We supply radio-control sets to a large maker of ready-built model aircraft and cars, which reopens our prices every year. We need an analog micro servo that turns a receiver's pulses into the stroke of a pushrod.

1. Volume is 50,000 a year. Factory cost is to be 9 euros or less, and we will be asked for about 3 % off each year after that.
2. On 6 V it gives 0.45 N m at stall and turns 60 degrees in 0.20 s. It also runs on 4.8 V, and never draws more than 1 A.
3. It works steadily against 14 N (1.4 kg) on the pushrod, which is 1.2 mm wire. For 45 degrees each way, the user can choose strokes from 10 mm or less up to 14 mm or more.
4. A pulse of 1520 microseconds is the middle, and 500 more or less is 45 degrees, at 50 to 70 Hz. The three-wire lead plugs onto 0.64 mm square pins at 2.54 mm pitch, with the supply in the middle.
5. The body drops into a cut-out of 28.5 x 13.5 mm and hangs on two rubber mounts for 4.6 mm holes, 35 mm apart. There is room for 45 mm end to end, 23 mm below the mounting plane and 20 mm above it.
6. The output carries the standard 25-tooth, 5.9 mm spline, so that users' own arms fit.
7. Mass is 25 g at most, lead included.
8. Driven briefly against either end of its travel at full torque, it takes no damage.
9. Free play at the output is 1 degree at most.
10. It lives in field dust, but not in water. Our repair desk opens it with an ordinary small screwdriver.

**Design reasoning**

**208 to 1 inside 13 mm**

The cut-out decides most of this servo. A body of 28 x 13 mm leaves 0.25 mm all round in 28.5 x 13.5. With walls of about 1 mm, the motor can be 10 mm wide and a gear wheel about 11 mm across.

The output needs 0.45 N m and 60 degrees in 0.20 s, which is 300 degrees a second or 50 rpm. A three-pole brushed motor of the N20 frame, 12 x 10 x 15 mm, fits the width. It is a stock part, which suits the price. It gives 4.0 mN m at stall with 0.9 A, and runs at 11,000 rpm free. I allow for losses in the bridge and lead, which leave 3.8 mN m and 0.87 A, and for drag, which leaves 10,400 rpm. Then 10,400 / 50 = 208 is the ratio.

Can three meshes do it? With module 0.3 and wheels of 34 to 36 teeth, the pinions of 8, 9 and 10 teeth give 4.25 x 4 x 3.5 = 60. That yields only about 0.15 N m. A fourth mesh of 3.5 gives 208. I estimate that four meshes on plain bores pass 0.58 of the torque once the grease is worn: 3.8 mN m x 208 x 0.58 = 0.46 N m. The margin is 2 %, of which the board's current limit takes nearly 1, and a higher ratio would cost the speed.

Separate shafts for every gear would need length that I don't have. The last three meshes each have 45 teeth in all, so they share one centre distance: 0.3 x 45 / 2 = 6.75 mm. All gears but the motor pinion then stack on two axes. The bottom and top gears turn on a fixed 1.5 mm pin, and the centre gear idles on the output's own spindle. The motor stands 6.33 mm beyond the pin. One module throughout also means one cutter pitch.

**Teeth that hold 86 N**

At stall the last mesh carries 0.45 N m / 5.25 mm = 86 N. With 2.8 mm of face and a form factor near 0.3, the nominal root stress is 86 / (2.8 x 0.3 x 0.3) = 340 MPa. I estimate 550 MPa with the notch at the root, and 1730 MPa on the flanks. Acetal is out, and so is brass. The pinion is 16MnCr5 with a hard case, and the output gear is hardened 42CrMo4. Their flanks endure about 1500 and 1200 MPa for long: enough for the steady 14 N, which gives 1000, but not for stall. How many stalls they last is to be tested; if too few, the gear needs a harder skin. The mesh before it carries 28 N with friction, on 1.5 mm of face, and is steel too. The first two meshes carry about 3 and 9 N. There brass wheels of 0.8 mm do, with a brass motor pinion and a bronze bottom pinion: 9 / (0.8 x 0.3 x 0.3) = 125 MPa, or 200 with the notch, against a yield near 300. Their wear is to be tested. Brass turns and hobs quickly, which helps the price.

A hob can't run out against a wheel, so each compound gear is a hobbed wheel pressed on a hobbed pinion. The press closes the pinion's bore slightly, so it is lapped back to size. The pinions have a profile shift of +0.5, against undercut. The wheels' negative shift also keeps them small: an unshifted 36-tooth wheel would be 11.4 mm across, exactly the room it turns in. With the shift it is 11.05 mm.

**The output and its two bushes**

The output gear joins wheel, stop lug, journal, spline and spindle. Machined from bar it would waste most of the steel, and as an assembly it would need joints that hold 0.45 N m. At 50,000 a year, metal injection moulding pays. Only journal and spindle, with their thrust faces, are ground, and the M2.5 thread is tapped.

At the outermost horn hole, 11 mm out, stall is 0.45 / 0.011 = 41 N. The arm lies 5.25 mm above the middle of the upper bush, and the two bearings are 9.35 mm apart between middles. The upper one therefore sees 41 x 14.6 / 9.35 = 64 N, and up to 57 N more from the mesh. On a 6 mm bore with 1.25 mm of length beyond its lead-in, 120 N is 16 MPa, and greased bronze carries about 25 at 50 rpm. A ball race would turn more freely, but it costs more and needs a thicker roof. The price decides for bushes.

A pull on the horn ends on the upper bush, behind a lip of the cover. A push ends on a cone in the lower bush. The position sensor below carries neither.

**Three shells**

Two half-shells split lengthwise would divide every shaft seat between two mouldings. I split the case across instead. The middle case has a deck that holds motor, pin and lower bush, so one mould sets those centres. The top cover holds the shafts' upper ends and carries the mounting tabs. The bottom cover closes the electronics. All three are PA6-GF30, injection moulded with 0.5 degrees of draft. Walls are 1.1 mm, thinning to 0.8 mm beside the wheels.

The stops settle the resin. The lug meets a block in the top cover on about 1.6 mm², 4.5 mm from the axis: 100 N, or some 62 MPa. That is above the yield of plain ABS, but glass-filled nylon takes about 100 MPa even when moist. The stops lie 90 degrees each way, 15 degrees inside each end of the sensor's 210-degree track.

Each tab has a 4.6 mm hole, 35 mm from the other. Only 0.4 mm would remain beyond the hole, so a slot opens it to the end. Four 1.4 x 24 mm cross-head screws come from below, reach 5 mm into the top cover and form their thread there. They can be undone for repair.

The horn is moulded acetal, with four arms and 1.25 mm holes, for the 1.2 mm wire, at 6, 8.5 and 11 mm. Swung 45 degrees each way, these give strokes of 8.5, 12.0 and 15.6 mm. With 25 teeth and four arms, using the next arm shifts neutral by 3.6 degrees.

**Sensing, board and lead**

A 5 kilohm potentiometer sits under the deck on the output axis. Its hollow shaft grips flats on the spindle with 0.03 mm of interference, so it reads the output itself and not the play in the train. The 10.2 x 21 mm board carries an analog servo chip and four MOSFETs, and is soldered to the motor's tags. Three sensor wires with 24 mm of free length let the board lie beside the case during assembly.

The board also limits the motor's current. When the motor is reversed at full speed, its own voltage adds to the supply's, and the current would pass 1 A. A comparator therefore reads the bridge's current on a 0.05 ohm resistor, and opens the bridge for an instant at 0.95 A, trimmed on each board. With 8 mA for the chip, that makes 0.96 A. At stall the resistor takes 0.87 x 0.05 = 0.044 V, which costs 0.7 % of the torque.

A long stall needs a lower limit: 5.2 W in a 5.5 g motor heats it by about 2 degrees a second, and a jammed pushrod could so end in burns or a fire. Once the mean current has been above 0.35 A for 10 seconds, a timer lowers the limit to 0.35 A, until the motor has rested for 10 seconds. This is a fifth above the third of 0.87 A that the steady 14 N needs. Held even by fast switching, it leaves a sixth of the heat. Like the board's other parts, this circuit isn't drawn.

The lead leaves through a rubber grommet that is flush with the end wall, since anything more than 0.25 mm proud would foul the cut-out. At the lower seam, a lip on three sides and the grommet on the fourth keep dust out. The upper seam has tongues at its two ends only.

**Built upside down**

The top cover lies on its back and takes bush, pin, output gear, then the top, centre and bottom gears. Each finds its shaft standing. The middle case, with its bush, motor and motor pinion, is lowered over them. Sensor, board, grommet, bottom cover and screws follow; then the label, horn and horn screw.

**Check against the brief**

- Cost: not costed. The stock motor, bushes, brass wheels and moulded output gear serve it; the current limit adds to it. Quotes are needed before release, and a plan for the 3 % a year, which is still open.
- Stall torque: 0.455 N m by estimate, with worn grease and the current limit's resistor; to be tested, as the margin of 1 % is thin. It doesn't last: 10 seconds warm the motor by 20 degrees and raise its resistance by 8 %, which leaves 0.42 N m. To hold 0.45, the winding must draw more when cold. The lower limit then leaves 0.35 / 0.87 of the 0.455, 0.18 N m, until the motor has rested for 10 seconds.
- Speed: missed by estimate, as 300 degrees a second takes the full 0.20 s and the motor's start comes on top. A faster winding must share the 0.08 A left below the limit with the stall torque; if that is too little, the train's friction must come down. To be tested.
- Current: 0.87 A at stall by estimate, and 0.96 A when the motor is reversed at full speed, where the board's limit holds it; to be tested, as is running on 4.8 V.
- Steady 14 N: 0.15 N m at the outer hole, a third of stall. Motor heating is to be tested.
- Strokes: met, 8.5 to 15.6 mm.
- Pulse and travel: provided for by the chip and a trimmed resistor; to be tested. The plug is met, with three sockets at 2.54 mm and the supply in the middle.
- Room: met, with 40.4 mm end to end, 20.2 mm below the plane including screw heads, and 17.3 mm above it. Cut-out and mounts are met.
- Spline: met, with 25 teeth on 5.9 mm.
- Mass: met, at 21 g. Even if the lead's 1 to 2 g came on top, it would hold.
- End stops: about 62 MPa at 0.45 N m, and 75 MPa at the 0.54 N m that I expect with fresh grease. The rotor's inertia adds a blow, which has to be worked out against the nylon's 100 MPa; to be tested. If it is too hard, the stop faces must grow.
- Free play: missed. The last mesh alone gives 0.03 / 5.25 mm = 0.33 degrees. With the play in all bores I estimate 1.35 degrees, and 1.6 in the middle of the tolerances. Closer meshes would bind on moulded centres. Before release, the seats of pin and bushes must therefore be changed to bored ones, so that meshes and bores can be closed up; the fits for 1 degree have to be worked out, with allowance for the output gear's teeth, which stay as moulded, and the boring weighs on the 9 euros.
- Dust: to be tested, as the long sides of the upper seam have no lip and the output shaft has no seal; if dust gets in, both must be added. Repair: met, by four cross-head screws.

Besides the speed, two weak spots remain. The axis of each moulded shaft seat must lie in a zone about 0.1 mm across, which is demanding for nylon. Boring will cure this for pin and bushes, but the motor's seat stays moulded. And a long stall still heats the motor by about 20 degrees before the limit drops, and with 0.8 W after that: how hot it gets is to be tested. The bored seats aren't in the model yet: it still has moulded ones for pin and bushes, with the looser fits.

design.py (build123d, millimetres) builds the pieces and their assembly, and ends with product, the parts list, where each made piece names the folder of its shop programs. Its other words: bodies: what moves as one, the first standing still; joins: how the copies of a body hold; joints: a tree, each at 0 in the pose drawn; stops: copies that meet at the end of a range; couples: gears, screws, belts and cables; cables: drawn only; order: each copy with the way it comes from, and how far; show: about six seconds of the product at work; stands: false if it is held, hung or bolted down; mounted: what a wall, door or bench holds; yearly: how many are made in a year; spec: the ratings, loads, sizes and flows of such a product; drives: what moves each axis; tools: tool points with their payload; tolerances: datums, sizes and fits that matter, by piece. Part 1 of 2:

FILE: design.py
"""Analog micro servo with metal gears: 4.8 to 6 V, 0.45 N m at stall, 0.20 s for 60 degrees."""
from math import acos, cos, pi, radians, sin, tan

from build123d import *


# Case. The three shells share one origin: the middle of the case, on the floor.
WIDTH, LENGTH, HEIGHT, CORNER_R = 13.0, 28.0, 29.7, 1.2
WALL, DRAFT, EDGE_R = 1.1, 0.5, 0.5
BASE_Z = 0.4
LOWER_SEAM, UPPER_SEAM = 6.2, 20.2
LOW_TOP, HIGH_TOP = 27.4, BASE_Z + HEIGHT
STEP_Y, STEP_BLEND = -1.0, 0.4
PANEL_H, PANEL_INSET, PANEL_R, PANEL_EDGE_R = 0.3, 0.8, 0.6, 0.15
GEAR_BOSS_D, GEAR_BOSS_BLEND, PIP_D, PIP_H = 7.0, 0.6, 2.7, 0.9
TOWER_D, TOWER_H, TOWER_BLEND = 8.2, 0.7, 0.3
TAB_SPAN, TAB_T, TAB_R, TAB_BLEND = 40.4, 2.0, 1.0, 0.4
MOUNT_PITCH, MOUNT_D, MOUNT_SLOT = 35.0, 4.6, 2.3  # for 4.6 mm rubber servo mounts
RIB_L, RIB_W, RIB_H, RIB_R = 2.9, 1.2, 1.2, 0.4
LABEL_Y, LABEL_W, LABEL_L, LABEL_T, LABEL_MARGIN = -8.9, 9.0, 5.0, 0.15, 0.3
LIP_T, LIP_H, SEAM_PLAY = 0.5, 0.8, 0.05
FLOOR_T, LEDGE_W, LEDGE_L, LEDGE_GAP, LEDGE_YS = 0.9, 0.8, 0.8, 0.05, (-8.8, 8.4)
DECK_UNDER, TONGUE_W, TONGUE_H = 18.9, 1.0, 0.5
PAD_Z, PAD_D = 18.4, 6.0  # motor and potentiometer seat on pads under the deck
LEAD_IN, SMALL_LEAD_IN, INSIDE_R = 0.3, 0.15, 0.3

# Case screws
SCREW_X, SCREW_Y, SCREW_HEAD_D, SCREW_HEAD_H, SCREW_POCKET = 4.85, 12.35, 3.2, 1.2, 1.75
SCREW_D, SCREW_L, SCREW_THREAD_L, SCREW_SHANK_D, SCREW_PITCH = 1.4, 24.0, 7.0, 1.2, 0.45
SCREW_CLEAR_D, SCREW_PILOT_D, POST_R = 1.5, 1.15, 1.7
SCREW_PLACES = [(sx * SCREW_X, sy * SCREW_Y) for sy in (-1, 1) for sx in (-1, 1)]

# Shafts
OUTPUT_Y, GEAR_CENTRES = 6.4, 6.75
MOTOR_CENTRES = 6.33
PIN_Y = OUTPUT_Y - GEAR_CENTRES
MOTOR_Y = PIN_Y - MOTOR_CENTRES
SWING = 90  # to each stop
SEAT_BAND, WIDE_SEAT_BAND, DECK_POSITION, COVER_POSITION = 0.035, 0.045, 0.1, 0.11  # the moulded seats of the shafts

# Gear train, 208 to 1: teeth, profile shift, outside diameter, share of the backlash.
# At stall the last mesh carries 86 N (flanks 1730 MPa, pinion's roots 550): both its gears are hardened. The one before carries 28 N.
MODULE = 0.3
MOTOR_PINION, BOTTOM_WHEEL = (8, 0.5, 3.2, 0.02), (34, -0.4, 10.55, 0.02)
BOTTOM_PINION, CENTRE_WHEEL = (9, 0.5, 3.55, 0.02), (36, -0.5, 11.05, 0.02)
CENTRE_PINION, TOP_WHEEL = (10, 0.5, 3.85, 0.01), (35, -0.5, 10.8, 0.02)
TOP_PINION, OUTPUT_WHEEL = CENTRE_PINION, TOP_WHEEL
PRESSURE_ANGLE, GEAR_ROOM_R = 20, 5.7
BOTTOM_WHEEL_T, CENTRE_WHEEL_T, TOP_WHEEL_T, OUTPUT_WHEEL_T = 0.8, 0.8, 1.5, 2.8
MOTOR_PINION_L, BOTTOM_PINION_L, CENTRE_PINION_L, TOP_PINION_L = 1.5, 2.25, 2.95, 4.75
WHEEL_BORE, PRESS, BOTTOM_BORE, TOP_BORE, CENTRE_BORE = 3.0, 0.03, 1.52, 1.52, 1.8
BOTTOM_PRESS = 0.04  # the bronze pinion's seat is turned, where the steel ones are ground
STUB_H, STUB_D, CENTRE_STUB_D = 0.1, 2.2, 2.3  # the plain end on which a gear stands, inside the next wheel's tips
PIN_D, PIN_L, PIN_END_R, PIN_PRESS, PIN_BOSS_D = 1.5, 11.8, 0.15, 0.01, 3.0
# With all end play taken up the wrong way, wheels that overlap stay 0.15 apart
END_PLAY, BOTTOM_GEAR_Z, CENTRE_GEAR_Z = 0.05, 20.65, 21.75
TOP_GEAR_Z = BOTTOM_GEAR_Z + BOTTOM_PINION_L + END_PLAY
OUTPUT_GEAR_Z = CENTRE_GEAR_Z + CENTRE_PINION_L + 2 * END_PLAY

CEILING = HIGH_TOP - WALL
BUSH_BORE, BUSH_D, BUSH_L, BUSH_PRESS, BUSH_LIP_D = 6.0, 7.0, 1.4, 0.06, 6.2
DECK_BUSH_D, DECK_BUSH_FLANGE_D, DECK_BUSH_FLANGE_T, DECK_BUSH_NOSE_D, DECK_BUSH_HOLE = 3.5, 4.5, 0.3, 2.6, 1.4
DECK_BUSH_UNDER, DECK_BUSH_PRESS, THRUST_Z, DRILL_POINT = 1.7, 0.04, 19.0, 118  # a push on the horn ends on the bore's cone
JOURNAL_D, SPINDLE_D, COLLAR_D, SPLINE_Z = BUSH_BORE - 0.03, CENTRE_BORE - 0.02, 6.9, 31.0
KEY_D, KEY_FLATS, KEY_END_Z = 1.3, 0.9, 16.0  # the spindle's tip, which turns the potentiometer
LUG_W, LUG_H, STOP_L = 2.2, 1.2, 2.4
SPLINE_TEETH, SPLINE_D, SPLINE_ROOT_D, SPLINE_LAND, SPLINE_L = 25, 5.9, 5.3, 0.1, 3.7  # 25T servo spline, a push fit in the horn
TAP_DRILL_D, TAP_DRILL_DEPTH, TAP_DEPTH = 2.05, 5.5, 4.5
SPLINE_TOP = SPLINE_Z + SPLINE_L - OUTPUT_GEAR_Z  # above the wheel's underside

# Horn
HORN_ANGLE, HORN_Z, HUB_D, HUB_H, ARM_T = 33.5, 31.1, 8.0, 3.1, 1.5
ARM_TIP_R, ARM_TAPER, ARM_BLEND = 1.9, 7.5, 1.5
HORN_HOLE_D, HORN_HOLE_RADII = 1.25, (6.0, 8.5, 11.0)
RIM_D, RIM_BORE, RIM_H, RIM_BLEND, RIM_RIB_W, RIM_RIB_R = 6.8, 5.8, 1.0, 0.2, 0.5, 4.3
HORN_SEAT_Z, HORN_SCREW_HEAD_D, HORN_SCREW_HEAD_H, HORN_SCREW_ANGLE = 36.0, 5.4, 1.5, 45
HORN_SCREW_D, HORN_SCREW_L, HORN_SCREW_PITCH, HORN_CLEAR_D = 2.5, 5.0, 0.45, 2.7

# Motor, N20 frame
MOTOR_D, MOTOR_FLATS, MOTOR_L, MOTOR_CAP_L, MOTOR_PLAY = 12.0, 10.0, 15.0, 1.5, 0.3
SEAT_H, CRUSH, CRUSH_RIB_R, CRUSH_RIB_PITCH = 3.0, 0.1, 0.4, 4.4
MOTOR_BOSS_D, MOTOR_TAIL_D, MOTOR_BOSS_H, MOTOR_SHAFT_D, MOTOR_SHAFT_L = 4.0, 3.0, 0.7, 1.0, 3.5
MOTOR_BOSS_PLAY = 0.03  # the boss sets the first mesh's centres
KNURL_RIDGES, KNURL_D, KNURL_GROOVE = 10, 1.1, 0.1
TAG_X, TAG_W, TAG_T, TAG_L = 3.3, 1.1, 0.25, 1.6

# Potentiometer. Its hollow acetal shaft grips the spindle's flats without play, and bears no load.
POT_D, POT_H, POT_RIB_W, POT_EAR_X, POT_EAR_Y, POT_EAR_R = 9.6, 4.5, 1.0, 3.0, -5.7, 1.4
POT_SHAFT_D, POT_SHAFT_FLOAT, POT_GRIP = 3.0, 0.2, 0.03
POT_LUG_Y, POT_LUG_PITCH, POT_LUG_W, POT_LUG_L = -3.4, 2.2, 0.9, 1.5
POT_SCREW_D, POT_SCREW_L, POT_PILOT_D, POT_PILOT_DEPTH = 1.4, 5.0, 1.1, 4.0

# Board
BOARD_W, BOARD_L, BOARD_T, BOARD_R = 10.2, 21.0, 0.8, 0.5
BOARD_Z = PAD_Z - MOTOR_L - BOARD_T
TAIL_HOLE_D, TAG_HOLE_D, WIRE_HOLE_D = 3.2, 1.4, 0.7  # for bared ends of 0.45 at most
LEAD_PAD_Y, LEAD_PAD_PITCH, POT_PAD_Y = 9.35, 1.7, 1.75

# Lead, grommet and plug. The grommet is flush and low, so that the case goes into a cut-out of 28.5 x 13.5.
CORE_D, CORE_PITCH, POT_WIRE_D = 1.2, 1.25, 0.7
POT_LOOP_Y, POT_LOOP_R = 9.5, 2.15  # the potentiometer's wires have 24 of free length, and fold into a loop
GROMMET_W, GROMMET_H, GROMMET_RIM, GROMMET_FLANGE_T = 5.4, 3.2, 0.4, 0.7
GROMMET_SQUEEZE, CORE_SQUEEZE, GROMMET_RIB_T = 0.4, 0.2, 0.8
LEAD_Z = LOWER_SEAM - GROMMET_H / 2
PLUG_W, PLUG_L, PLUG_T, PLUG_PITCH, PLUG_KEY = 7.8, 14.0, 2.6, 2.54, 0.8  # J-type servo plug for 0.64 mm square pins
CONTACT_W, CONTACT_L, PLUG_FACE_T, PLUG_PIN_W = 1.6, 11.0, 1.0, 0.7
PLUG_X, PLUG_Y, PLUG_ANGLE = -17.5, 11.0, 200
COIL_X, COIL_Y, COIL_R, COIL_PITCH = -14.5, 23.0, 6.0, 1.7

UP = (Align.CENTER, Align.CENTER, Align.MIN)
DOWN = (Align.CENTER, Align.CENTER, Align.MAX)


def level(z):
    return Plane.XY.offset(z)


def polar(radius, angle):
    return radius * cos(angle), radius * sin(angle)


def tip_d(gear):
    return gear[2]


def teeth(gear, oversize=0.0):
    """Involute outline with rounded roots and a tooth on +x."""
    count, shift, outside, backlash = gear
    pitch_r, alpha = MODULE * count / 2, radians(PRESSURE_ANGLE)
    base_r, tip_r, root_r = pitch_r * cos(alpha), (outside + oversize) / 2, pitch_r + MODULE * (shift - 1.25)
    thickness = MODULE * (pi / 2 + 2 * shift * tan(alpha)) - backlash

    def half(radius):
        roll = acos(min(base_r / radius, 1))
        return thickness / (2 * pitch_r) + tan(alpha) - alpha - tan(roll) + roll

    round_r = root_r + 0.25 * MODULE
    foot_r = base_r if base_r > round_r + 0.1 * MODULE else round_r
    flank = (foot_r, (foot_r + tip_r) / 2, tip_r)
    edges = []
    for k in range(count):
        at, step = 2 * pi * k / count, 2 * pi / count
        rise, fall = [polar(r, at - half(r)) for r in flank], [polar(r, at + half(r)) for r in reversed(flank)]
        gap = [polar(round_r, at + half(round_r)), polar(root_r, at + step / 2), polar(round_r, at + step - half(round_r))]
        edges += [Edge.make_three_point_arc(*points) for points in (rise, (rise[-1], polar(tip_r, at), fall[0]), fall, gap)]
        if foot_r > round_r:
            edges += [Edge.make_line(fall[-1], gap[0]), Edge.make_line(gap[-1], polar(foot_r, at + step - half(foot_r)))]
    return Face(Wire(edges))


def spline_points():
    """Corners of the 25T spline, with a tooth on +x."""
    step = 2 * pi / SPLINE_TEETH
    corners = [(SPLINE_D, -SPLINE_LAND), (SPLINE_D, SPLINE_LAND), (SPLINE_ROOT_D, 0.5 - SPLINE_LAND), (SPLINE_ROOT_D, 0.5 + SPLINE_LAND)]
    return [polar(d / 2, (k + share) * step) for k in range(SPLINE_TEETH) for d, share in corners]


def turned(*points):
    """A body of revolution about z from its half section (radius, z)."""
    with BuildPart() as body:
        with BuildSketch(Plane.XZ):
            Polygon(*points, align=None)
        revolve(axis=Axis.Z)
    return body.part


def bore(d, z0, z1, lead0=0.0, lead1=0.0):
    """The room of a hole from z0 to z1, with a lead-in at either end."""
    r = d / 2
    start = [(r + lead0, z0), (r, z0 + lead0)] if lead0 else [(r, z0)]
    end = [(r, z1 - lead1), (r + lead1, z1)] if lead1 else [(r, z1)]
    return turned((0, z0), *start, *end, (0, z1))


def drafted_hole(d, z0, z1):
    """The room of a cored hole that has this diameter at z0 and widens toward z1."""
    return turned((0, z0), (d / 2, z0), (d / 2 + abs(z1 - z0) * tan(radians(DRAFT)), z1), (0, z1))


def drafted(plan, z0, z1, angle=DRAFT):
    """A sketch extruded from z0 to z1, its walls leaning in by the draft."""
    start = Plane(origin=(0, 0, z0), z_dir=(0, 0, z1 - z0))
    with BuildPart() as body:
        extrude(Pos(0, 0, z0) * plan, abs(z1 - z0), start.z_dir)
        draft([face for face in body.faces() if face.bounding_box().size.Z > abs(z1 - z0) / 2], start, angle)
    return body.part


def blended_boss(d, z, height, blend, angle):
    """A round boss that stands on z, with draft and a blend at its foot."""
    r, sunk = d / 2, z - blend
    with BuildPart() as boss:
        with BuildSketch(Plane.XZ) as section:
            Polygon((0, sunk), (r + 1.5 * blend, sunk), (r + 1.5 * blend, z), (r, z), (r - height * tan(radians(angle)), z + height), (0, z + height), align=None)
            fillet(section.vertices().sort_by_distance((r, z))[0], blend)
        revolve(axis=Axis.Z)
    return boss.part


def root_blend(y, z, radius, half_width):
    """The blend between a face at z and a wall at y that faces +y."""
    with BuildPart() as blend:
        with BuildSketch(Plane.YZ):
            with BuildLine():
                Polyline((y, z + radius), (y - radius, z), (y + radius, z))
                TangentArc((y + radius, z), (y, z + radius), tangent=(-1, 0))
            make_face()
        extrude(amount=half_width, both=True)
    return blend.part


def room_plan(wall, play=0.0):
    """The inside of a shell, less the four screw posts; with play, what fits into it."""
    wall, post = wall + play, POST_R + play
    with BuildSketch() as plan:
        Rectangle(WIDTH - 2 * wall, LENGTH - 2 * wall)
        with GridLocations(2 * (SCREW_X + post), 2 * (SCREW_Y + post), 2, 2):
            RectangleRounded(4 * post, 4 * post, post, mode=Mode.SUBTRACT)
        fillet([v for v in plan.vertices() if max(abs(v.X) - WIDTH / 2, abs(v.Y) - LENGTH / 2) > -wall - END_PLAY], EDGE_R - play)
    return plan.sketch


def motor_plan(grow=0.0):
    with BuildSketch() as plan:
        Circle((MOTOR_D + grow) / 2)
        Rectangle(MOTOR_FLATS + grow, 2 * MOTOR_D, mode=Mode.INTERSECT)
    return plan.sketch


def cover_block(y0, top):
    """One level of the top cover, from y0 to the output end, with its rounded shoulder."""
    with BuildPart() as block:
        with BuildSketch(level(UPPER_SEAM)):
            with Locations((0, (y0 + LENGTH / 2) / 2)):
                RectangleRounded(WIDTH, LENGTH / 2 - y0, CORNER_R)
        extrude(amount=top - PANEL_H - UPPER_SEAM, taper=DRAFT)
        fillet(block.edges().group_by(Axis.Z)[-1], EDGE_R)
        with BuildSketch(level(top - PANEL_H)):
            with Locations((0, (y0 + LENGTH / 2) / 2)):
                RectangleRounded(WIDTH - 2 * PANEL_INSET, LENGTH / 2 - y0 - 2 * PANEL_INSET, PANEL_R)
        extrude(amount=PANEL_H, taper=10)
        fillet(block.edges().group_by(Axis.Z)[-1], PANEL_EDGE_R)
    return block.part


def mounting_tab():
    """The tab at the output end: a slotted hole, a blend at the root and a rib on each edge."""
    top, root, lean = UPPER_SEAM + TAB_T, LENGTH / 2, tan(radians(DRAFT))
    rib_x, wall_y = (WIDTH - RIB_W) / 2 - TAB_T * lean, root - (TAB_T + TAB_BLEND) * lean
    with BuildPart() as rib:
        with BuildSketch(Plane.YZ):
            Polygon((root - CORNER_R, top), (root + RIB_L, top), (root + RIB_L - RIB_H / 2, top + RIB_H), (root - CORNER_R, top + RIB_H), align=None)
        extrude(amount=RIB_W / 2, both=True)
        draft(rib.faces().filter_by(Axis.X), level(top), DRAFT)
        fillet([edge for edge in rib.edges() if edge.center().Z > top + RIB_H / 4 and edge.center().Y > root - CORNER_R / 2], RIB_R)
    with BuildSketch() as plan:
        with Locations((0, root - 2 * CORNER_R)):
            Rectangle(WIDTH, TAB_SPAN / 2 - root + 2 * CORNER_R, align=(Align.CENTER, Align.MIN))
        fillet(plan.vertices().group_by(Axis.Y)[-1], TAB_R)
        with Locations((0, MOUNT_PITCH / 2)):
            Circle(MOUNT_D / 2, mode=Mode.SUBTRACT)
            Rectangle(MOUNT_SLOT, MOUNT_D, align=(Align.CENTER, Align.MIN), mode=Mode.SUBTRACT)
    with BuildPart() as tab:
        add(drafted(plan.sketch, UPPER_SEAM, top))
        add(root_blend(wall_y, top, TAB_BLEND, rib_x))
        with GridLocations(2 * rib_x, 0, 2, 1):
            add(rib.part)
    return tab.part


def gear_boss():
    """The round boss over the top pinion, with the pip that takes the gear pin."""
    r, shoulder, lean = GEAR_BOSS_D / 2, HIGH_TOP - PANEL_H, 0.05
    panel_r, foot_r, sunk = r - GEAR_BOSS_BLEND, r + 2 * GEAR_BOSS_BLEND, LOW_TOP - PANEL_H
    with BuildPart() as boss:
        with BuildSketch(Plane.XZ) as section:
            Polygon((0, sunk), (foot_r, sunk), (foot_r, LOW_TOP), (r, LOW_TOP), (r - lean, shoulder), (panel_r, shoulder), (panel_r - lean, HIGH_TOP),
                    (PIP_D / 2, HIGH_TOP), (PIP_D / 2 - lean, HIGH_TOP + PIP_H), (0, HIGH_TOP + PIP_H), align=None)
            for corner, radius in (((r, LOW_TOP), GEAR_BOSS_BLEND), ((r, shoulder), EDGE_R), ((panel_r, HIGH_TOP), PANEL_EDGE_R), ((PIP_D / 2, HIGH_TOP + PIP_H), PANEL_H)):
                fillet(section.vertices().sort_by_distance(corner)[0], radius)
        revolve(axis=Axis.Z)
    return boss.part


def top_cover_form():
    """The outside of the top cover."""
    step_wall_y = STEP_Y + (LOW_TOP + STEP_BLEND - UPPER_SEAM) * tan(radians(DRAFT))
    with BuildPart() as form:
        add(cover_block(-LENGTH / 2, LOW_TOP))
        add(cover_block(STEP_Y, HIGH_TOP))
        with Locations((0, PIN_Y)):
            add(gear_boss())
        add(root_blend(-step_wall_y, LOW_TOP, STEP_BLEND, WIDTH / 2 - CORNER_R).rotate(Axis.Z, 180))
        with Locations((0, OUTPUT_Y)):
            add(blended_boss(TOWER_D, HIGH_TOP, TOWER_H, TOWER_BLEND, 1))
        with PolarLocations(0, 2):
            add(mounting_tab())
        with BuildSketch(level(LOW_TOP)):
            with Locations((0, LABEL_Y)):
                RectangleRounded(LABEL_W + 2 * LABEL_MARGIN, LABEL_L + 2 * LABEL_MARGIN, LABEL_MARGIN)
        extrude(amount=-LABEL_T, mode=Mode.SUBTRACT)
    return form.part


def make_top_cover():
    lug_z, screw_tip = TOP_GEAR_Z + TOP_PINION_L + END_PLAY, SCREW_HEAD_H + SCREW_L
    with BuildSketch() as gear_room:
        add(room_plan(WALL))
        with Locations((0, PIN_Y), (0, OUTPUT_Y)):
            Circle(GEAR_ROOM_R)
    with BuildPart() as room:
        add(drafted(gear_room.sketch, UPPER_SEAM, CEILING))
        fillet(room.edges().group_by(Axis.Z)[-1], INSIDE_R)
        # The roof is lower over the motor, but for the top pinion's well
        with BuildSketch(level(LOW_TOP - WALL)):
            with Locations((0, STEP_Y + WALL)):
                Rectangle(WIDTH, LENGTH, align=(Align.CENTER, Align.MAX))
            with Locations((0, PIN_Y)):
                Circle(GEAR_BOSS_D / 2 - WALL, mode=Mode.SUBTRACT)
        extrude(amount=HIGH_TOP - LOW_TOP, mode=Mode.SUBTRACT)
        # Two blocks that take the stop lug face on, and the gear pin's boss
        with BuildSketch(level(lug_z)):
            with Locations((0, OUTPUT_Y - (LUG_W + STOP_L) / 2)):
                Rectangle(WIDTH, STOP_L)
                Rectangle(BUSH_D + 2 * SMALL_LEAD_IN + END_PLAY, STOP_L, mode=Mode.SUBTRACT)
            with Locations((0, PIN_Y)):
                Circle(PIN_BOSS_D / 2)
        extrude(amount=CEILING - lug_z, mode=Mode.SUBTRACT)
    with BuildPart() as cover:
        add(top_cover_form())
        add(room.part, mode=Mode.SUBTRACT)
        # The bush sits in the roof, and stops on the tower's lip
        with Locations((0, OUTPUT_Y)):
            add(bore(BUSH_D, CEILING, CEILING + BUSH_L, SMALL_LEAD_IN), mode=Mode.SUBTRACT)
            add(bore(BUSH_LIP_D, CEILING, HIGH_TOP + TOWER_H), mode=Mode.SUBTRACT)
        with Locations((0, PIN_Y)):
            add(bore(PIN_D - PIN_PRESS, lug_z, PAD_Z + END_PLAY + PIN_L, SMALL_LEAD_IN), mode=Mode.SUBTRACT)
        # Pilot holes, cored on up to the roof
        for x, y in SCREW_PLACES:
            with Locations((x, y)):
                add(bore(SCREW_PILOT_D, UPPER_SEAM, screw_tip + SCREW_PITCH, LEAD_IN), mode=Mode.SUBTRACT)
                add(drafted_hole(SCREW_PILOT_D - SMALL_LEAD_IN, (HIGH_TOP if y > 0 else LOW_TOP) - PANEL_H - WALL, screw_tip), mode=Mode.SUBTRACT)
    return cover.part


def middle_case_form():
    """The outside of the middle case: a tongue at each end of the deck locates the top cover."""
    boss_top = BOTTOM_GEAR_Z - END_PLAY
    with BuildSketch() as tongues:
        add(room_plan(WALL, SEAM_PLAY))
        Rectangle(WIDTH, LENGTH - 2 * (WALL + SEAM_PLAY + TONGUE_W), mode=Mode.SUBTRACT)
    with BuildPart() as form:
        with BuildSketch(level(LOWER_SEAM)):
            RectangleRounded(WIDTH, LENGTH, CORNER_R)
        extrude(amount=UPPER_SEAM - LOWER_SEAM, taper=DRAFT)
        for tongue in tongues.faces():
            add(drafted(tongue, UPPER_SEAM, UPPER_SEAM + TONGUE_H, 10))
        with BuildSketch(level(UPPER_SEAM)):
            with Locations((0, PIN_Y)):
                Circle(PIN_BOSS_D / 2)
        extrude(amount=boss_top - UPPER_SEAM, taper=10)
        with Locations((0, PIN_Y)):
            add(bore(PIN_D, PAD_Z, boss_top, 0, LEAD_IN), mode=Mode.SUBTRACT)
        with Locations((0, OUTPUT_Y)):
            add(bore(DECK_BUSH_D, PAD_Z, UPPER_SEAM, 0, SMALL_LEAD_IN), mode=Mode.SUBTRACT)
    return form.part


def make_middle_case():
    seat_z, ear = PAD_Z - SEAT_H, (POT_EAR_X, OUTPUT_Y + POT_EAR_Y)
    with BuildPart() as room:
        add(drafted(room_plan(WALL), LOWER_SEAM, DECK_UNDER))
        fillet(room.edges().group_by(Axis.Z)[-1], INSIDE_R)
        # Two posts are pared back for the motor
        with Locations((0, MOTOR_Y)):
            add(drafted(motor_plan(MOTOR_PLAY), LOWER_SEAM, seat_z))
        # Motor seat; four ribs round the potentiometer and the boss for its screw
        with BuildSketch(level(seat_z)):
            with Locations((0, MOTOR_Y)):
                Circle(MOTOR_D / 2 + WALL)
                Rectangle(WIDTH, LENGTH, align=(Align.CENTER, Align.MAX))
            with Locations((0, OUTPUT_Y)):
                Rectangle(WIDTH, POT_RIB_W)
                Rectangle(POT_RIB_W, LENGTH - 2 * OUTPUT_Y)
            with Locations(ear):
                Circle(POT_EAR_R)
        extrude(amount=DECK_UNDER - seat_z, mode=Mode.SUBTRACT)
        with Locations((0, OUTPUT_Y)):
            add(bore(POT_D + END_PLAY, seat_z, DECK_UNDER, LEAD_IN))
        with BuildSketch(level(seat_z)):
            with Locations((0, MOTOR_Y)):
                add(motor_plan(END_PLAY))
        extrude(amount=DECK_UNDER - seat_z)
        # Pads over the motor, and under the gear pin's socket and the deck bush
        with BuildSketch(level(PAD_Z)):
            with Locations((0, MOTOR_Y), (0, OUTPUT_Y)):
                Circle(PAD_D / 2)
            with Locations((0, PIN_Y)):
                Circle(PIN_D / 2 + WALL)
        extrude(amount=DECK_UNDER - PAD_Z, mode=Mode.SUBTRACT)
        # Four pointed ribs are crushed by the motor's flats
        with Locations((0, MOTOR_Y, seat_z)):
            with GridLocations(MOTOR_FLATS + 2 * (CRUSH_RIB_R - CRUSH), CRUSH_RIB_PITCH, 2, 2):
                add(turned((0, 0), (CRUSH_RIB_R / 2, 0), (CRUSH_RIB_R, SEAT_H / 3), (CRUSH_RIB_R, DECK_UNDER - seat_z), (0, DECK_UNDER - seat_z)), mode=Mode.SUBTRACT)
        # Rebate for the bottom cover's lip; at the output end the whole wall presses on the grommet
        with BuildSketch(level(LOWER_SEAM)):
            add(room_plan(WALL - LIP_T - SEAM_PLAY))
            with Locations((0, LENGTH / 2)):
                Rectangle(WIDTH, 4 * WALL, mode=Mode.SUBTRACT)
        extrude(amount=LIP_H + 2 * SEAM_PLAY)
    with BuildPart() as case:
        add(middle_case_form())
        add(room.part, mode=Mode.SUBTRACT)
        with Locations((0, MOTOR_Y)):
            add(bore(MOTOR_BOSS_D + MOTOR_BOSS_PLAY, PAD_Z, UPPER_SEAM, SMALL_LEAD_IN), mode=Mode.SUBTRACT)
        with Locations(ear):
            add(bore(POT_PILOT_D, seat_z, seat_z + POT_PILOT_DEPTH, LEAD_IN), mode=Mode.SUBTRACT)
        with Locations(*SCREW_PLACES):
            add(drafted_hole(SCREW_CLEAR_D, UPPER_SEAM, LOWER_SEAM), mode=Mode.SUBTRACT)
    return case.part


def bottom_cover_form():
    """The outside of the bottom cover, with a pocket at each corner for a screw head."""
    with BuildSketch() as outline:
        RectangleRounded(WIDTH, LENGTH, CORNER_R)
    with BuildSketch() as pocket:
        RectangleRounded(4 * SCREW_POCKET, 4 * SCREW_POCKET, SCREW_POCKET)
    with BuildPart() as form:
        add(drafted(outline.sketch, LOWER_SEAM, BASE_Z))
        fillet(form.edges().group_by(Axis.Z)[0], EDGE_R)
        with GridLocations(2 * (SCREW_X + SCREW_POCKET), 2 * (SCREW_Y + SCREW_POCKET), 2, 2):
            add(drafted(pocket.sketch, BASE_Z, SCREW_HEAD_H, 2), mode=Mode.SUBTRACT)
    return form.part


def make_bottom_cover():
    floor = BASE_Z + FLOOR_T
    with BuildPart() as room:
        add(drafted(room_plan(WALL), LOWER_SEAM, floor))
        fillet(room.edges().group_by(Axis.Z)[0], INSIDE_R)
        with Locations((0, MOTOR_Y)):
            add(drafted(motor_plan(MOTOR_PLAY), LOWER_SEAM, BOARD_Z))
        # The floor steps up over the screw heads
        with BuildSketch(level(floor)):
            with Locations(*SCREW_PLACES):
                Circle(SCREW_POCKET + LEDGE_W)
        extrude(amount=SCREW_HEAD_H - BASE_Z, mode=Mode.SUBTRACT)
        # Four ledges stand just under the board, so that a knock can't unseat the motor
        with BuildSketch(level(floor)):
            with Locations(*[(side * (WIDTH / 2 - WALL), y) for side in (-1, 1) for y in LEDGE_YS]):
                Rectangle(2 * LEDGE_L, LEDGE_W)
        extrude(amount=BOARD_Z - LEDGE_GAP - floor, mode=Mode.SUBTRACT)
        # Two ribs keep the grommet's flange against the wall
        with BuildSketch(level(floor)):
            with Locations((0, LENGTH / 2 - WALL - 2 * END_PLAY - GROMMET_FLANGE_T - GROMMET_RIB_T / 2)):
                Rectangle(2 * SCREW_X - SCREW_CLEAR_D, GROMMET_RIB_T)
                Rectangle(GROMMET_W - 2 * GROMMET_RIM, GROMMET_RIB_T, mode=Mode.SUBTRACT)
        extrude(amount=LEAD_Z - floor, mode=Mode.SUBTRACT)
    with BuildPart() as cover:
        add(bottom_cover_form())
        add(room.part, mode=Mode.SUBTRACT)
        # Lip on three sides; the grommet takes the fourth
        with BuildSketch(level(LOWER_SEAM)):
            add(room_plan(WALL - LIP_T - SEAM_PLAY, SEAM_PLAY))
            Rectangle(WIDTH - 2 * WALL, LENGTH - 2 * WALL, mode=Mode.SUBTRACT)
            with Locations((0, LENGTH / 2)):
                Rectangle(WIDTH, 4 * WALL + 2 * SEAM_PLAY, mode=Mode.SUBTRACT)
        extrude(amount=LIP_H)
        # Notch for the grommet
        with BuildSketch(Plane.XZ.offset(-LENGTH / 2)):
            with Locations((0, LOWER_SEAM)):
                RectangleRounded(GROMMET_W, 2 * GROMMET_H, EDGE_R)
        extrude(amount=WALL + 2 * END_PLAY, mode=Mode.SUBTRACT)
        with Locations(*SCREW_PLACES):
            add(drafted_hole(SCREW_CLEAR_D, SCREW_HEAD_H, LOWER_SEAM), mode=Mode.SUBTRACT)
    return cover.part


def horn_socket():
    """The room for the 25T spline in the horn's hub."""
    with BuildPart() as socket:
        with BuildSketch():
            Polygon(*spline_points(), align=None)
        extrude(amount=SPLINE_Z + SPLINE_L - HORN_Z)
        Cone(SPLINE_D / 2 + SMALL_LEAD_IN, SPLINE_D / 2 + SMALL_LEAD_IN - 2 * LEAD_IN, 2 * LEAD_IN, align=UP)
    return socket.part


def make_horn():
    top, reach, taper = HUB_H + ARM_T, HORN_HOLE_RADII[-1], radians(ARM_TAPER)
    shoulder = (reach + ARM_TIP_R * sin(taper), ARM_TIP_R * cos(taper))
    root = shoulder[1] + shoulder[0] * tan(taper)
    with BuildSketch() as arm:
        with BuildLine():
            Polyline(shoulder, (0, root), (0, -root), (shoulder[0], -shoulder[1]))
            ThreePointArc((shoulder[0], -shoulder[1]), (reach + ARM_TIP_R, 0), shoulder)
        make_face()
    with BuildPart() as horn:
        with BuildSketch(level(HUB_H)) as cross:
            with PolarLocations(0, 4):
                add(arm.sketch)
            fillet(cross.vertices().sort_by_distance((0, 0))[:4], ARM_BLEND)
        extrude(amount=ARM_T, taper=1)
        Cone(HUB_D / 2 - END_PLAY, HUB_D / 2, HUB_H, align=UP)
        # Rim round the screw head, braced between the arms
        add(blended_boss(RIM_D, top, RIM_H, RIM_BLEND, 5))
        with BuildSketch(*[Plane.XZ.rotated((0, 0, 45 + 90 * k)) for k in range(4)]):
            Polygon((RIM_BORE / 2, top), (RIM_RIB_R, top), (RIM_BORE / 2, top + RIM_H), align=None)
        extrude(amount=RIM_RIB_W / 2, both=True)
        add(bore(RIM_BORE, HORN_SEAT_Z - HORN_Z, top + RIM_H), mode=Mode.SUBTRACT)
        add(horn_socket(), mode=Mode.SUBTRACT)
        with BuildSketch():
            Circle(HORN_CLEAR_D / 2)
            for radius in HORN_HOLE_RADII:
                with PolarLocations(radius, 4):
                    Circle(HORN_HOLE_D / 2)
        extrude(amount=top + RIM_H, mode=Mode.SUBTRACT)
    return horn.part


def make_label():
    with BuildPart() as label:
        with BuildSketch():
            RectangleRounded(LABEL_W, LABEL_L, EDGE_R)
        extrude(amount=LABEL_T)
    return label.part


def grommet_passage():
    """The way of the three cores through the grommet, which grips them."""
    with BuildPart() as passage:
        with BuildSketch(Plane.XZ):
            SlotOverall(2 * CORE_PITCH + CORE_D, CORE_D - CORE_SQUEEZE)
        extrude(amount=2 * WALL, both=True)
    return passage.part


def make_grommet():
    """Drawn free: the middle case squeezes it in the bottom cover's notch. Origin in its outer face, which looks to +y."""
    height = GROMMET_H + GROMMET_SQUEEZE
    with BuildPart() as grommet:
        with BuildSketch(Plane.XZ):
            RectangleRounded(GROMMET_W, height, EDGE_R)
        extrude(amount=WALL + END_PLAY)
        with BuildSketch(Plane.XZ.offset(WALL + END_PLAY)):
            RectangleRounded(GROMMET_W + 2 * GROMMET_RIM, height + 2 * GROMMET_RIM, EDGE_R + GROMMET_RIM)
        extrude(amount=GROMMET_FLANGE_T)
        add(grommet_passage(), mode=Mode.SUBTRACT)
    return grommet.part


def wheel(gear, thickness):
    with BuildPart() as part:
        extrude(teeth(gear), thickness, (0, 0, 1))
        add(bore(WHEEL_BORE, 0, thickness, 0, SMALL_LEAD_IN), mode=Mode.SUBTRACT)
    return part.part


def pinion_profile(gear, length, wheel_t, stub_d, press):
    """Half section of a pinion's blank. Its wheel is pressed over the turned-down leaves, up to their shoulder; only the plain stub stands out."""
    seat, tip, shoulder, c = (WHEEL_BORE + press) / 2, tip_d(gear) / 2, STUB_H + wheel_t, SMALL_LEAD_IN
    return [(stub_d / 2, 0), (stub_d / 2, STUB_H), (seat - c, STUB_H), (seat, STUB_H + c), (seat, shoulder), (tip, shoulder), (tip, length)]


def pinion(gear, length, wheel_t, stub_d, bore_d, press=PRESS):
    blank = turned((0, 0), *pinion_profile(gear, length, wheel_t, stub_d, press), (0, length))
    with BuildPart() as part:
        extrude(teeth(gear, PRESS), length, (0, 0, 1))
        add(blank, mode=Mode.INTERSECT)
        add(bore(bore_d, 0, length, STUB_H, SMALL_LEAD_IN), mode=Mode.SUBTRACT)
    return part.part


def make_bottom_wheel():
    return wheel(BOTTOM_WHEEL, BOTTOM_WHEEL_T)


def make_centre_wheel():
    return wheel(CENTRE_WHEEL, CENTRE_WHEEL_T)


def make_top_wheel():
    return wheel(TOP_WHEEL, TOP_WHEEL_T)


def make_bottom_pinion():
    return pinion(BOTTOM_PINION, BOTTOM_PINION_L, BOTTOM_WHEEL_T, STUB_D, BOTTOM_BORE, BOTTOM_PRESS)


def make_centre_pinion():
    return pinion(CENTRE_PINION, CENTRE_PINION_L, CENTRE_WHEEL_T, CENTRE_STUB_D, CENTRE_BORE)


def make_top_pinion():
    return pinion(TOP_PINION, TOP_PINION_L, TOP_WHEEL_T, STUB_D, TOP_BORE)


def make_motor_pinion():
    with BuildPart() as part:
        extrude(teeth(MOTOR_PINION), MOTOR_PINION_L, (0, 0, 1))
        add(bore(MOTOR_SHAFT_D, 0, MOTOR_PINION_L, SMALL_LEAD_IN), mode=Mode.SUBTRACT)
    return part.part


def cone_h(d0, d1):
    """The height of a drill's cone between two diameters."""
    return (d0 - d1) / 2 / tan(radians(DRILL_POINT / 2))


def key_plan(grip=0.0):
    """The section of the spindle's tip; with grip, the hole that holds it."""
    with BuildSketch() as plan:
        Circle((KEY_D - grip) / 2)
        Rectangle(2 * KEY_D, KEY_FLATS - grip, mode=Mode.INTERSECT)
    return plan.sketch


def journal_profile(stock=0.0):
    """Half section of the journal and its thrust collar, upward; z = 0 is the wheel's underside."""
    r, collar, top = JOURNAL_D / 2 + stock, CEILING - END_PLAY - OUTPUT_GEAR_Z + stock, SPLINE_Z - OUTPUT_GEAR_Z
    return [(COLLAR_D / 2, collar), (r, collar), (r, top - SMALL_LEAD_IN), (SPLINE_ROOT_D / 2, top)]


def spindle_profile(stock=0.0):
    """Half section of the spindle, upward from its thrust cone to the wheel."""
    r, thrust = SPINDLE_D / 2 + stock, THRUST_Z + END_PLAY - OUTPUT_GEAR_Z - stock
    return [(KEY_D / 2, thrust - cone_h(CENTRE_BORE, KEY_D)), (r, thrust - cone_h(CENTRE_BORE, 2 * r)), (r, -SMALL_LEAD_IN), (r + SMALL_LEAD_IN, 0)]


def output_gear_blank(stock=0.0):
    """Before tapping; stock is left on the faces that are ground. The stop lug points to +x."""
    end, spline, c = KEY_END_Z - OUTPUT_GEAR_Z, SPLINE_Z - OUTPUT_GEAR_Z, LEAD_IN
    top, spindle = SPLINE_TOP, spindle_profile(stock)
    with BuildPart() as key:
        with BuildSketch(level(end)):
            add(key_plan())
        extrude(amount=spindle[0][1] - end)
        chamfer(key.edges().group_by(Axis.Z)[0], SMALL_LEAD_IN)
    with BuildPart() as splined:
        with BuildSketch(level(spline - c)):
            Polygon(*spline_points(), align=None, rotation=HORN_ANGLE - 90)
        extrude(amount=SPLINE_L + c)
        add(turned((0, 0), (BUSH_BORE / 2, 0), (BUSH_BORE / 2, top - 1.5 * c), (BUSH_BORE / 2 - 1.5 * c, top), (0, top)), mode=Mode.INTERSECT)
    with BuildPart() as gear:
        extrude(teeth(OUTPUT_WHEEL), OUTPUT_WHEEL_T, (0, 0, 1))
        with BuildSketch(level(OUTPUT_WHEEL_T)):
            Rectangle(GEAR_ROOM_R, LUG_W, align=(Align.MIN, Align.CENTER))
            Circle(tip_d(OUTPUT_WHEEL) / 2 - END_PLAY, mode=Mode.INTERSECT)
        extrude(amount=LUG_H)
        add(turned((0, spindle[0][1]), *spindle, (COLLAR_D / 2, 0), *journal_profile(stock), (0, spline)))
        add(key.part)
        add(splined.part)
        add(bore(TAP_DRILL_D - 4 * stock, top - TAP_DRILL_DEPTH, top), mode=Mode.SUBTRACT)
    return gear.part


def make_output_gear():
    with BuildPart() as gear:
        add(output_gear_blank())
        add(bore(HORN_SCREW_D, SPLINE_TOP - TAP_DEPTH, SPLINE_TOP, 0, SMALL_LEAD_IN), mode=Mode.SUBTRACT)
    return gear.part


def bush_profile():
    """Half section of the bush's outside from its top down."""
    seat, c = (BUSH_D + BUSH_PRESS) / 2, SMALL_LEAD_IN
    return [(seat - c, BUSH_L), (seat, BUSH_L - c), (seat, 0)]


def make_output_bush():
    with BuildPart() as bush:
        add(turned((0, BUSH_L), *bush_profile(), (0, 0)))
        add(bore(BUSH_BORE, 0, BUSH_L, SMALL_LEAD_IN), mode=Mode.SUBTRACT)
    return bush.part


def deck_bush_profile():
    """Half section of the deck bush's outside, upward: seat, flange, and the nose on which the centre gear stands. z = 0 is the deck."""
    seat, flange, nose, c = (DECK_BUSH_D + DECK_BUSH_PRESS) / 2, DECK_BUSH_FLANGE_D / 2, DECK_BUSH_NOSE_D / 2, SMALL_LEAD_IN
    return [(seat - c, -DECK_BUSH_UNDER), (seat, c - DECK_BUSH_UNDER), (seat, 0), (flange, 0),
            (flange, DECK_BUSH_FLANGE_T), (nose, DECK_BUSH_FLANGE_T), (nose, CENTRE_GEAR_Z - END_PLAY - UPPER_SEAM)]


def make_deck_bush():
    outside, thrust, r, hole, c = deck_bush_profile(), THRUST_Z - UPPER_SEAM, CENTRE_BORE / 2, DECK_BUSH_HOLE / 2, STUB_H
    top = outside[-1][1]
    with BuildPart() as bush:
        with BuildSketch(Plane.XZ):
            Polygon(*outside, (r + c, top), (r, top - c), (r, thrust), (hole, thrust - cone_h(CENTRE_BORE, DECK_BUSH_HOLE)), (hole, -DECK_BUSH_UNDER), align=None)
        revolve(axis=Axis.Z)
    return bush.part


def board_holes():
    """Holes of the board by name: x, y, diameter."""
    return {"tail": [(0, MOTOR_Y, TAIL_HOLE_D)],
            "motor": [(side * TAG_X, MOTOR_Y, TAG_HOLE_D) for side in (-1, 1)],
            "pot": [(k * POT_LUG_PITCH, POT_PAD_Y, WIRE_HOLE_D) for k in (-1, 0, 1)],
            "lead": [(k * LEAD_PAD_PITCH, LEAD_PAD_Y, WIRE_HOLE_D) for k in (-1, 0, 1)]}


def make_board():
    with BuildPart() as board:
        with BuildSketch():
            RectangleRounded(BOARD_W, BOARD_L, BOARD_R)
            for x, y, d in sum(board_holes().values(), []):
                with Locations((x, y)):
                    Circle(d / 2, mode=Mode.SUBTRACT)
        extrude(amount=BOARD_T)
    return board.part


def make_motor():
    """Can and end cap; the front face lies on z = 0."""
    with BuildPart() as motor:
        extrude(motor_plan(), MOTOR_L - MOTOR_CAP_L, (0, 0, -1))
        fillet(motor.edges().group_by(Axis.Z)[-1], EDGE_R)
        with BuildSketch(level(-MOTOR_L)):
            add(motor_plan(-SMALL_LEAD_IN))
        extrude(amount=MOTOR_CAP_L)
        Cylinder(MOTOR_BOSS_D / 2, MOTOR_BOSS_H, align=UP)
        with Locations((0, 0, -MOTOR_L)):
            Cylinder(MOTOR_TAIL_D / 2, MOTOR_BOSS_H, align=DOWN)
            with GridLocations(2 * TAG_X, 0, 2, 1):
                Box(TAG_T, TAG_W, TAG_L, align=DOWN)
        add(bore(MOTOR_SHAFT_D + END_PLAY, -MOTOR_L, MOTOR_BOSS_H), mode=Mode.SUBTRACT)
    return motor.part


def make_motor_shaft():
    """A straight knurl near its tip takes the pinion."""
    with BuildPart() as shaft:
        with BuildSketch(level(END_PLAY - MOTOR_L)):
            Circle(MOTOR_SHAFT_D / 2)
        extrude(amount=MOTOR_L + MOTOR_SHAFT_L - END_PLAY)
        chamfer(shaft.edges().group_by(Axis.Z)[-1], SMALL_LEAD_IN)
        with BuildSketch(level(MOTOR_SHAFT_L - MOTOR_PINION_L)):
            Circle(KNURL_D / 2)
            with PolarLocations(KNURL_D / 2, KNURL_RIDGES):
                RegularPolygon(KNURL_GROOVE, 4, mode=Mode.SUBTRACT)
        extrude(amount=MOTOR_PINION_L - LEAD_IN)
    return shaft.part


def make_potentiometer():
    """Body with its ear and three lugs; the face that seats lies on z = 0."""
    with BuildPart() as pot:
        Cylinder(POT_D / 2, POT_H, align=DOWN)
        chamfer(pot.edges().group_by(Axis.Z)[-1], SMALL_LEAD_IN)
        with BuildSketch(level(-POT_H)):
            SlotCenterPoint((POT_EAR_X / 2, POT_EAR_Y / 2), (POT_EAR_X, POT_EAR_Y), 2 * POT_EAR_R)
            with Locations((POT_EAR_X, POT_EAR_Y)):
                Circle(POT_SCREW_D / 2 + END_PLAY, mode=Mode.SUBTRACT)
        extrude(amount=POT_H - SEAT_H)
        with Locations((0, POT_LUG_Y, -POT_H)):
            with GridLocations(POT_LUG_PITCH, 0, 3, 1):
                Box(POT_LUG_W, TAG_T, POT_LUG_L, align=DOWN)
        add(bore(POT_SHAFT_D + 2 * END_PLAY, -POT_H, 0), mode=Mode.SUBTRACT)
    return pot.part


def make_potentiometer_shaft():
    """Hollow; it floats in the body, and follows the output's end play."""
    with BuildPart() as shaft:
        with BuildSketch(level(POT_SHAFT_FLOAT - POT_H)):
            Circle(POT_SHAFT_D / 2)
            add(key_plan(POT_GRIP), mode=Mode.SUBTRACT)
        extrude(amount=POT_H - 2 * POT_SHAFT_FLOAT)
        chamfer(shaft.faces().sort_by(Axis.Z)[-1].inner_wires()[0].edges(), SMALL_LEAD_IN)
    return shaft.part


def make_gear_pin():
    with BuildPart() as pin:
        Cylinder(PIN_D / 2, PIN_L, align=UP)
        fillet(pin.edges().filter_by(GeomType.CIRCLE), PIN_END_R)
    return pin.part


def cross_head_screw(head_d, head_h, rim_h, shank):
    """Domed head with a cross recess on z = 0; shank is the half section below it."""
    span, depth = head_d / 2, 0.9 * head_h
    with BuildPart() as recess:
        with BuildSketch(level(head_h)):
            Rectangle(span, span / 4)
            Rectangle(span / 4, span)
            RegularPolygon(0.42 * span, 4)
        extrude(amount=-depth)
        add(turned((0, head_h - depth), (span / 6, head_h - depth), (0.6 * span, head_h), (0, head_h)), mode=Mode.INTERSECT)
    with BuildPart() as screw:
        with BuildSketch(Plane.XZ):
            with BuildLine():
                Polyline((0, head_h), (0, shank[-1][1]), *reversed(shank), (head_d / 2, 0), (head_d / 2, rim_h))
                TangentArc((0, head_h), (head_d / 2, rim_h), tangent=(1, 0))
            make_face()
        revolve(axis=Axis.Z)
        add(recess.part, mode=Mode.SUBTRACT)
    return screw.part


def make_case_screw():
    plain, thread, start = SCREW_SHANK_D / 2, SCREW_D / 2, SCREW_THREAD_L - SCREW_L
    shank = [(plain, 0), (plain, start + LEAD_IN), (thread, start), (thread, LEAD_IN - SCREW_L), (thread - LEAD_IN, -SCREW_L)]
    return cross_head_screw(SCREW_HEAD_D, SCREW_HEAD_H, 0.85, shank)


def make_horn_screw():
    r = HORN_SCREW_D / 2
    return cross_head_screw(HORN_SCREW_HEAD_D, HORN_SCREW_HEAD_H, 0.4, [(r, 0), (r, LEAD_IN - HORN_SCREW_L), (r - LEAD_IN, -HORN_SCREW_L)])


def make_potentiometer_screw():
    r = POT_SCREW_D / 2
    return cross_head_screw(2.7, 1.1, 0.6, [(r, 0), (r, 1 - POT_SCREW_L), (0.15, -POT_SCREW_L)])


def make_plug_housing():
    """The wires enter at y = 0 and the pins at the far end; a rib along one edge keys it."""
    with BuildPart() as plug:
        with BuildSketch(Plane.XZ):
            RectangleRounded(PLUG_W, PLUG_T, LEAD_IN)
            with Locations((PLUG_W / 2, PLUG_KEY / 2)):
                Rectangle(2 * PLUG_KEY, PLUG_KEY)
        extrude(amount=-PLUG_L)
        with GridLocations(PLUG_PITCH, 0, 3, 1):
            Box(CONTACT_W, PLUG_L - PLUG_FACE_T, CONTACT_W, align=(Align.CENTER, Align.MIN, Align.CENTER), mode=Mode.SUBTRACT)
            Box(PLUG_PIN_W + LEAD_IN, PLUG_L, PLUG_PIN_W + LEAD_IN, align=(Align.CENTER, Align.MIN, Align.CENTER), mode=Mode.SUBTRACT)
            with Locations((0, 0.6 * PLUG_L, 0)):
                Box(CONTACT_W, PLUG_L / 4, PLUG_T, align=UP, mode=Mode.SUBTRACT)
    return plug.part


def make_plug_contact():
    """Crimp socket; the wire enters at y = 0."""
    with BuildPart() as contact:
        Box(CONTACT_W, CONTACT_L, CONTACT_W, align=(Align.CENTER, Align.MIN, Align.CENTER))
        with Locations((0, CONTACT_L, 0)):
            Box(PLUG_PIN_W, CONTACT_L, PLUG_PIN_W, mode=Mode.SUBTRACT)
    return contact.part


def facing(y, z, angle):
    """A place on the centre line, turned about z."""
    return Location((0, y, z), (0, 0, angle))


def gap_toward(gear, angle):
    """The turn that brings a gap between two teeth to this direction."""
    return angle + 180 / gear[0]

PLUG_PLACE = Location((PLUG_X, PLUG_Y, PLUG_T / 2), (0, 0, PLUG_ANGLE))
CONTACT_PLACES = [PLUG_PLACE * Pos(k * PLUG_PITCH, PLUG_L - PLUG_FACE_T - CONTACT_L, 0) for k in (-1, 0, 1)]

if __name__ == "__main__":
    case_screw, contact = make_case_screw(), make_plug_contact()
    assembly = Compound(children=[
        Location() * make_middle_case(),  # Middle case-1
        Location() * make_top_cover(),  # Top cover-1
        Location() * make_bottom_cover(),  # Bottom cover-1
        *[Location((x, y, SCREW_HEAD_H), (180, 0, 0)) * case_screw for x, y in SCREW_PLACES],  # Case screw
        Pos(0, LABEL_Y, LOW_TOP - LABEL_T) * make_label(),  # Label-1
        Pos(0, MOTOR_Y, PAD_Z) * make_motor(),  # Motor-1
        Pos(0, MOTOR_Y, PAD_Z) * make_motor_shaft(),  # Motor shaft-1
        facing(MOTOR_Y, PAD_Z + MOTOR_SHAFT_L - MOTOR_PINION_L, 90) * make_motor_pinion(),  # Motor pinion-1
        Pos(0, PIN_Y, PAD_Z + END_PLAY) * make_gear_pin(),  # Gear pin-1
        facing(PIN_Y, BOTTOM_GEAR_Z + STUB_H, gap_toward(BOTTOM_WHEEL, -90)) * make_bottom_wheel(),  # Bottom wheel-1
        facing(PIN_Y, BOTTOM_GEAR_Z, 90) * make_bottom_pinion(),  # Bottom pinion-1
        facing(OUTPUT_Y, CENTRE_GEAR_Z + STUB_H, gap_toward(CENTRE_WHEEL, -90)) * make_centre_wheel(),  # Centre wheel-1
        facing(OUTPUT_Y, CENTRE_GEAR_Z, -90) * make_centre_pinion(),  # Centre pinion-1
        facing(PIN_Y, TOP_GEAR_Z + STUB_H, gap_toward(TOP_WHEEL, 90)) * make_top_wheel(),  # Top wheel-1
        facing(PIN_Y, TOP_GEAR_Z, 90) * make_top_pinion(),  # Top pinion-1
        facing(OUTPUT_Y, OUTPUT_GEAR_Z, 90) * make_output_gear(),  # Output gear-1
        Pos(0, OUTPUT_Y, CEILING) * make_output_bush(),  # Output bush-1
        Pos(0, OUTPUT_Y, UPPER_SEAM) * make_deck_bush(),  # Deck bush-1
        facing(OUTPUT_Y, HORN_Z, HORN_ANGLE) * make_horn(),  # Horn-1
        facing(OUTPUT_Y, HORN_SEAT_Z, HORN_SCREW_ANGLE) * make_horn_screw(),  # Horn screw-1
        Pos(0, OUTPUT_Y, PAD_Z) * make_potentiometer(),  # Potentiometer-1
        facing(OUTPUT_Y, PAD_Z, 90) * make_potentiometer_shaft(),  # Potentiometer shaft-1
        Location((POT_EAR_X, OUTPUT_Y + POT_EAR_Y, PAD_Z - POT_H), (180, 0, 0)) * make_potentiometer_screw(),  # Potentiometer screw-1
        Pos(0, 0, BOARD_Z) * make_board(),  # Board-1
        Pos(0, LENGTH / 2, LEAD_Z) * make_grommet(),  # Grommet-1
        PLUG_PLACE * make_plug_housing(),  # Plug housing-1
        *[place * contact for place in CONTACT_PLACES],  # Plug contact
    ])


def lead_core(k, colour):
    """One core of the lead, from its pad through the grommet and round the coil to its contact."""
    x, radius, quarters = k * CORE_PITCH, COIL_R + k * CORE_PITCH, 19
    way = [((k * LEAD_PAD_PITCH, LEAD_PAD_Y, BOARD_Z + BOARD_T + CORE_D / 2), (0, 1, 0.3)),
           ((x, LENGTH / 2 - WALL - GROMMET_FLANGE_T, LEAD_Z), (0, 1, 0)),
           ((x, LENGTH / 2 + CORE_D, LEAD_Z), (0, 1, 0))]
    for step in range(quarters + 1):
        angle = radians(45 + 45 * step)
        dx, dy = polar(radius, angle)
        way.append(((COIL_X + dx, COIL_Y + dy, PLUG_T / 2 + COIL_PITCH * (quarters - step) / 8), (-sin(angle), cos(angle), -COIL_PITCH / (2 * pi * radius))))
    heading = (*polar(1, radians(PLUG_ANGLE + 90)), 0)
    way += [(tuple((PLUG_PLACE * Pos(k * PLUG_PITCH, 0, 0)).position), heading), (tuple(CONTACT_PLACES[k + 1].position), heading)]
    return {"d": CORE_D, "finish": colour + " plastic", "through": [["case", list(at), list(along)] for at, along in way]}


def potentiometer_wire(k, colour):
    """From its lug round a loop to its pad: long enough for the board to lie beside the case."""
    lug_y, lug_z, pad_z, r = OUTPUT_Y + POT_LUG_Y, PAD_Z - POT_H - POT_LUG_L, BOARD_Z + BOARD_T, POT_LOOP_R
    upper, lower = lug_z - r, lug_z - 3 * r
    way = [(lug_y, lug_z, 0, -1), (lug_y + r, upper, 1, 0), (POT_LOOP_Y, upper, 1, 0), (POT_LOOP_Y + r, upper - r, 0, -1),
           (POT_LOOP_Y, lower, -1, 0), (POT_PAD_Y + r, lower, -1, 0), (POT_PAD_Y, pad_z, 0, -1)]
    return {"d": POT_WIRE_D, "finish": colour + " plastic", "through": [["case", [k * POT_LUG_PITCH, y, z], [0, dy, dz]] for y, z, dy, dz in way]}


def made(name, material, finish, **more):
    return {name: {"folder": name.lower().replace(" ", "_"), "material": material, "finish": finish, **more}}


def hinge(name, y, **more):
    return {"name": name, "type": "hinge", "on": "case", "moves": name, "at": [0, y, UPPER_SEAM], "axis": [0, 0, 1], **more}


def mesh(follows, drive, pinion_copy, wheel_copy, pinion_gear, wheel_gear):
    return {"follows": follows, "drive": drive, "ratio": -wheel_gear[0] / pinion_gear[0], "between": [pinion_copy, wheel_copy]}


def from_above(*copies, travel=15):
    return {"put": list(copies), "from": [0, 0, 1], "travel": travel}


def from_below(*copies, travel=25):
    return {"put": list(copies), "from": [0, 0, -1], "travel": travel}


def seat(y, z, d, position, band=SEAT_BAND):
    """A moulded bore on the centre line: its size within plus or minus band, its axis within a zone."""
    return {"at": [0, y, z], "d": d, "size": [-band, band], "position": position}


def pressed_pair(name):
    # The press closes the pinion's bore by 0.01 to 0.03, so the bore is then lapped back to size
    return {"group": name.lower() + " gear", "steps": [{"put": [name + " pinion-1"]}, from_below(name + " wheel-1", travel=4)]}


MOTOR = "brushed DC motor N20, 3-pole, neodymium magnets, 6 V, 11000 rpm, stall 4.0 mN m at 0.9 A, knurled 1 mm shaft"
POTENTIOMETER = "hollow-shaft servo potentiometer 5k linear, carbon track, 210 deg, acetal shaft for a 1.3 mm spindle with flats"
PLUG = "J-type servo plug, 3 crimp sockets at 2.54 mm, 3 A"
SHELL, BLACK = "PA6-GF30", "#2b2b2e plastic"
SCREWS = [f"Case screw-{k + 1}" for k in range(len(SCREW_PLACES))]
CONTACTS = [f"Plug contact-{k + 1}" for k in range(len(CONTACT_PLACES))]
STALL_TORQUE = 0.45
PUSHROD = polar(HORN_HOLE_RADII[-1], radians(HORN_ANGLE))
PUSHROD_AT = [PUSHROD[0], OUTPUT_Y + PUSHROD[1], HORN_Z + HUB_H + ARM_T / 2]

product = {
    "name": "Analog micro servo, metal gears",
    "yearly": 50000,
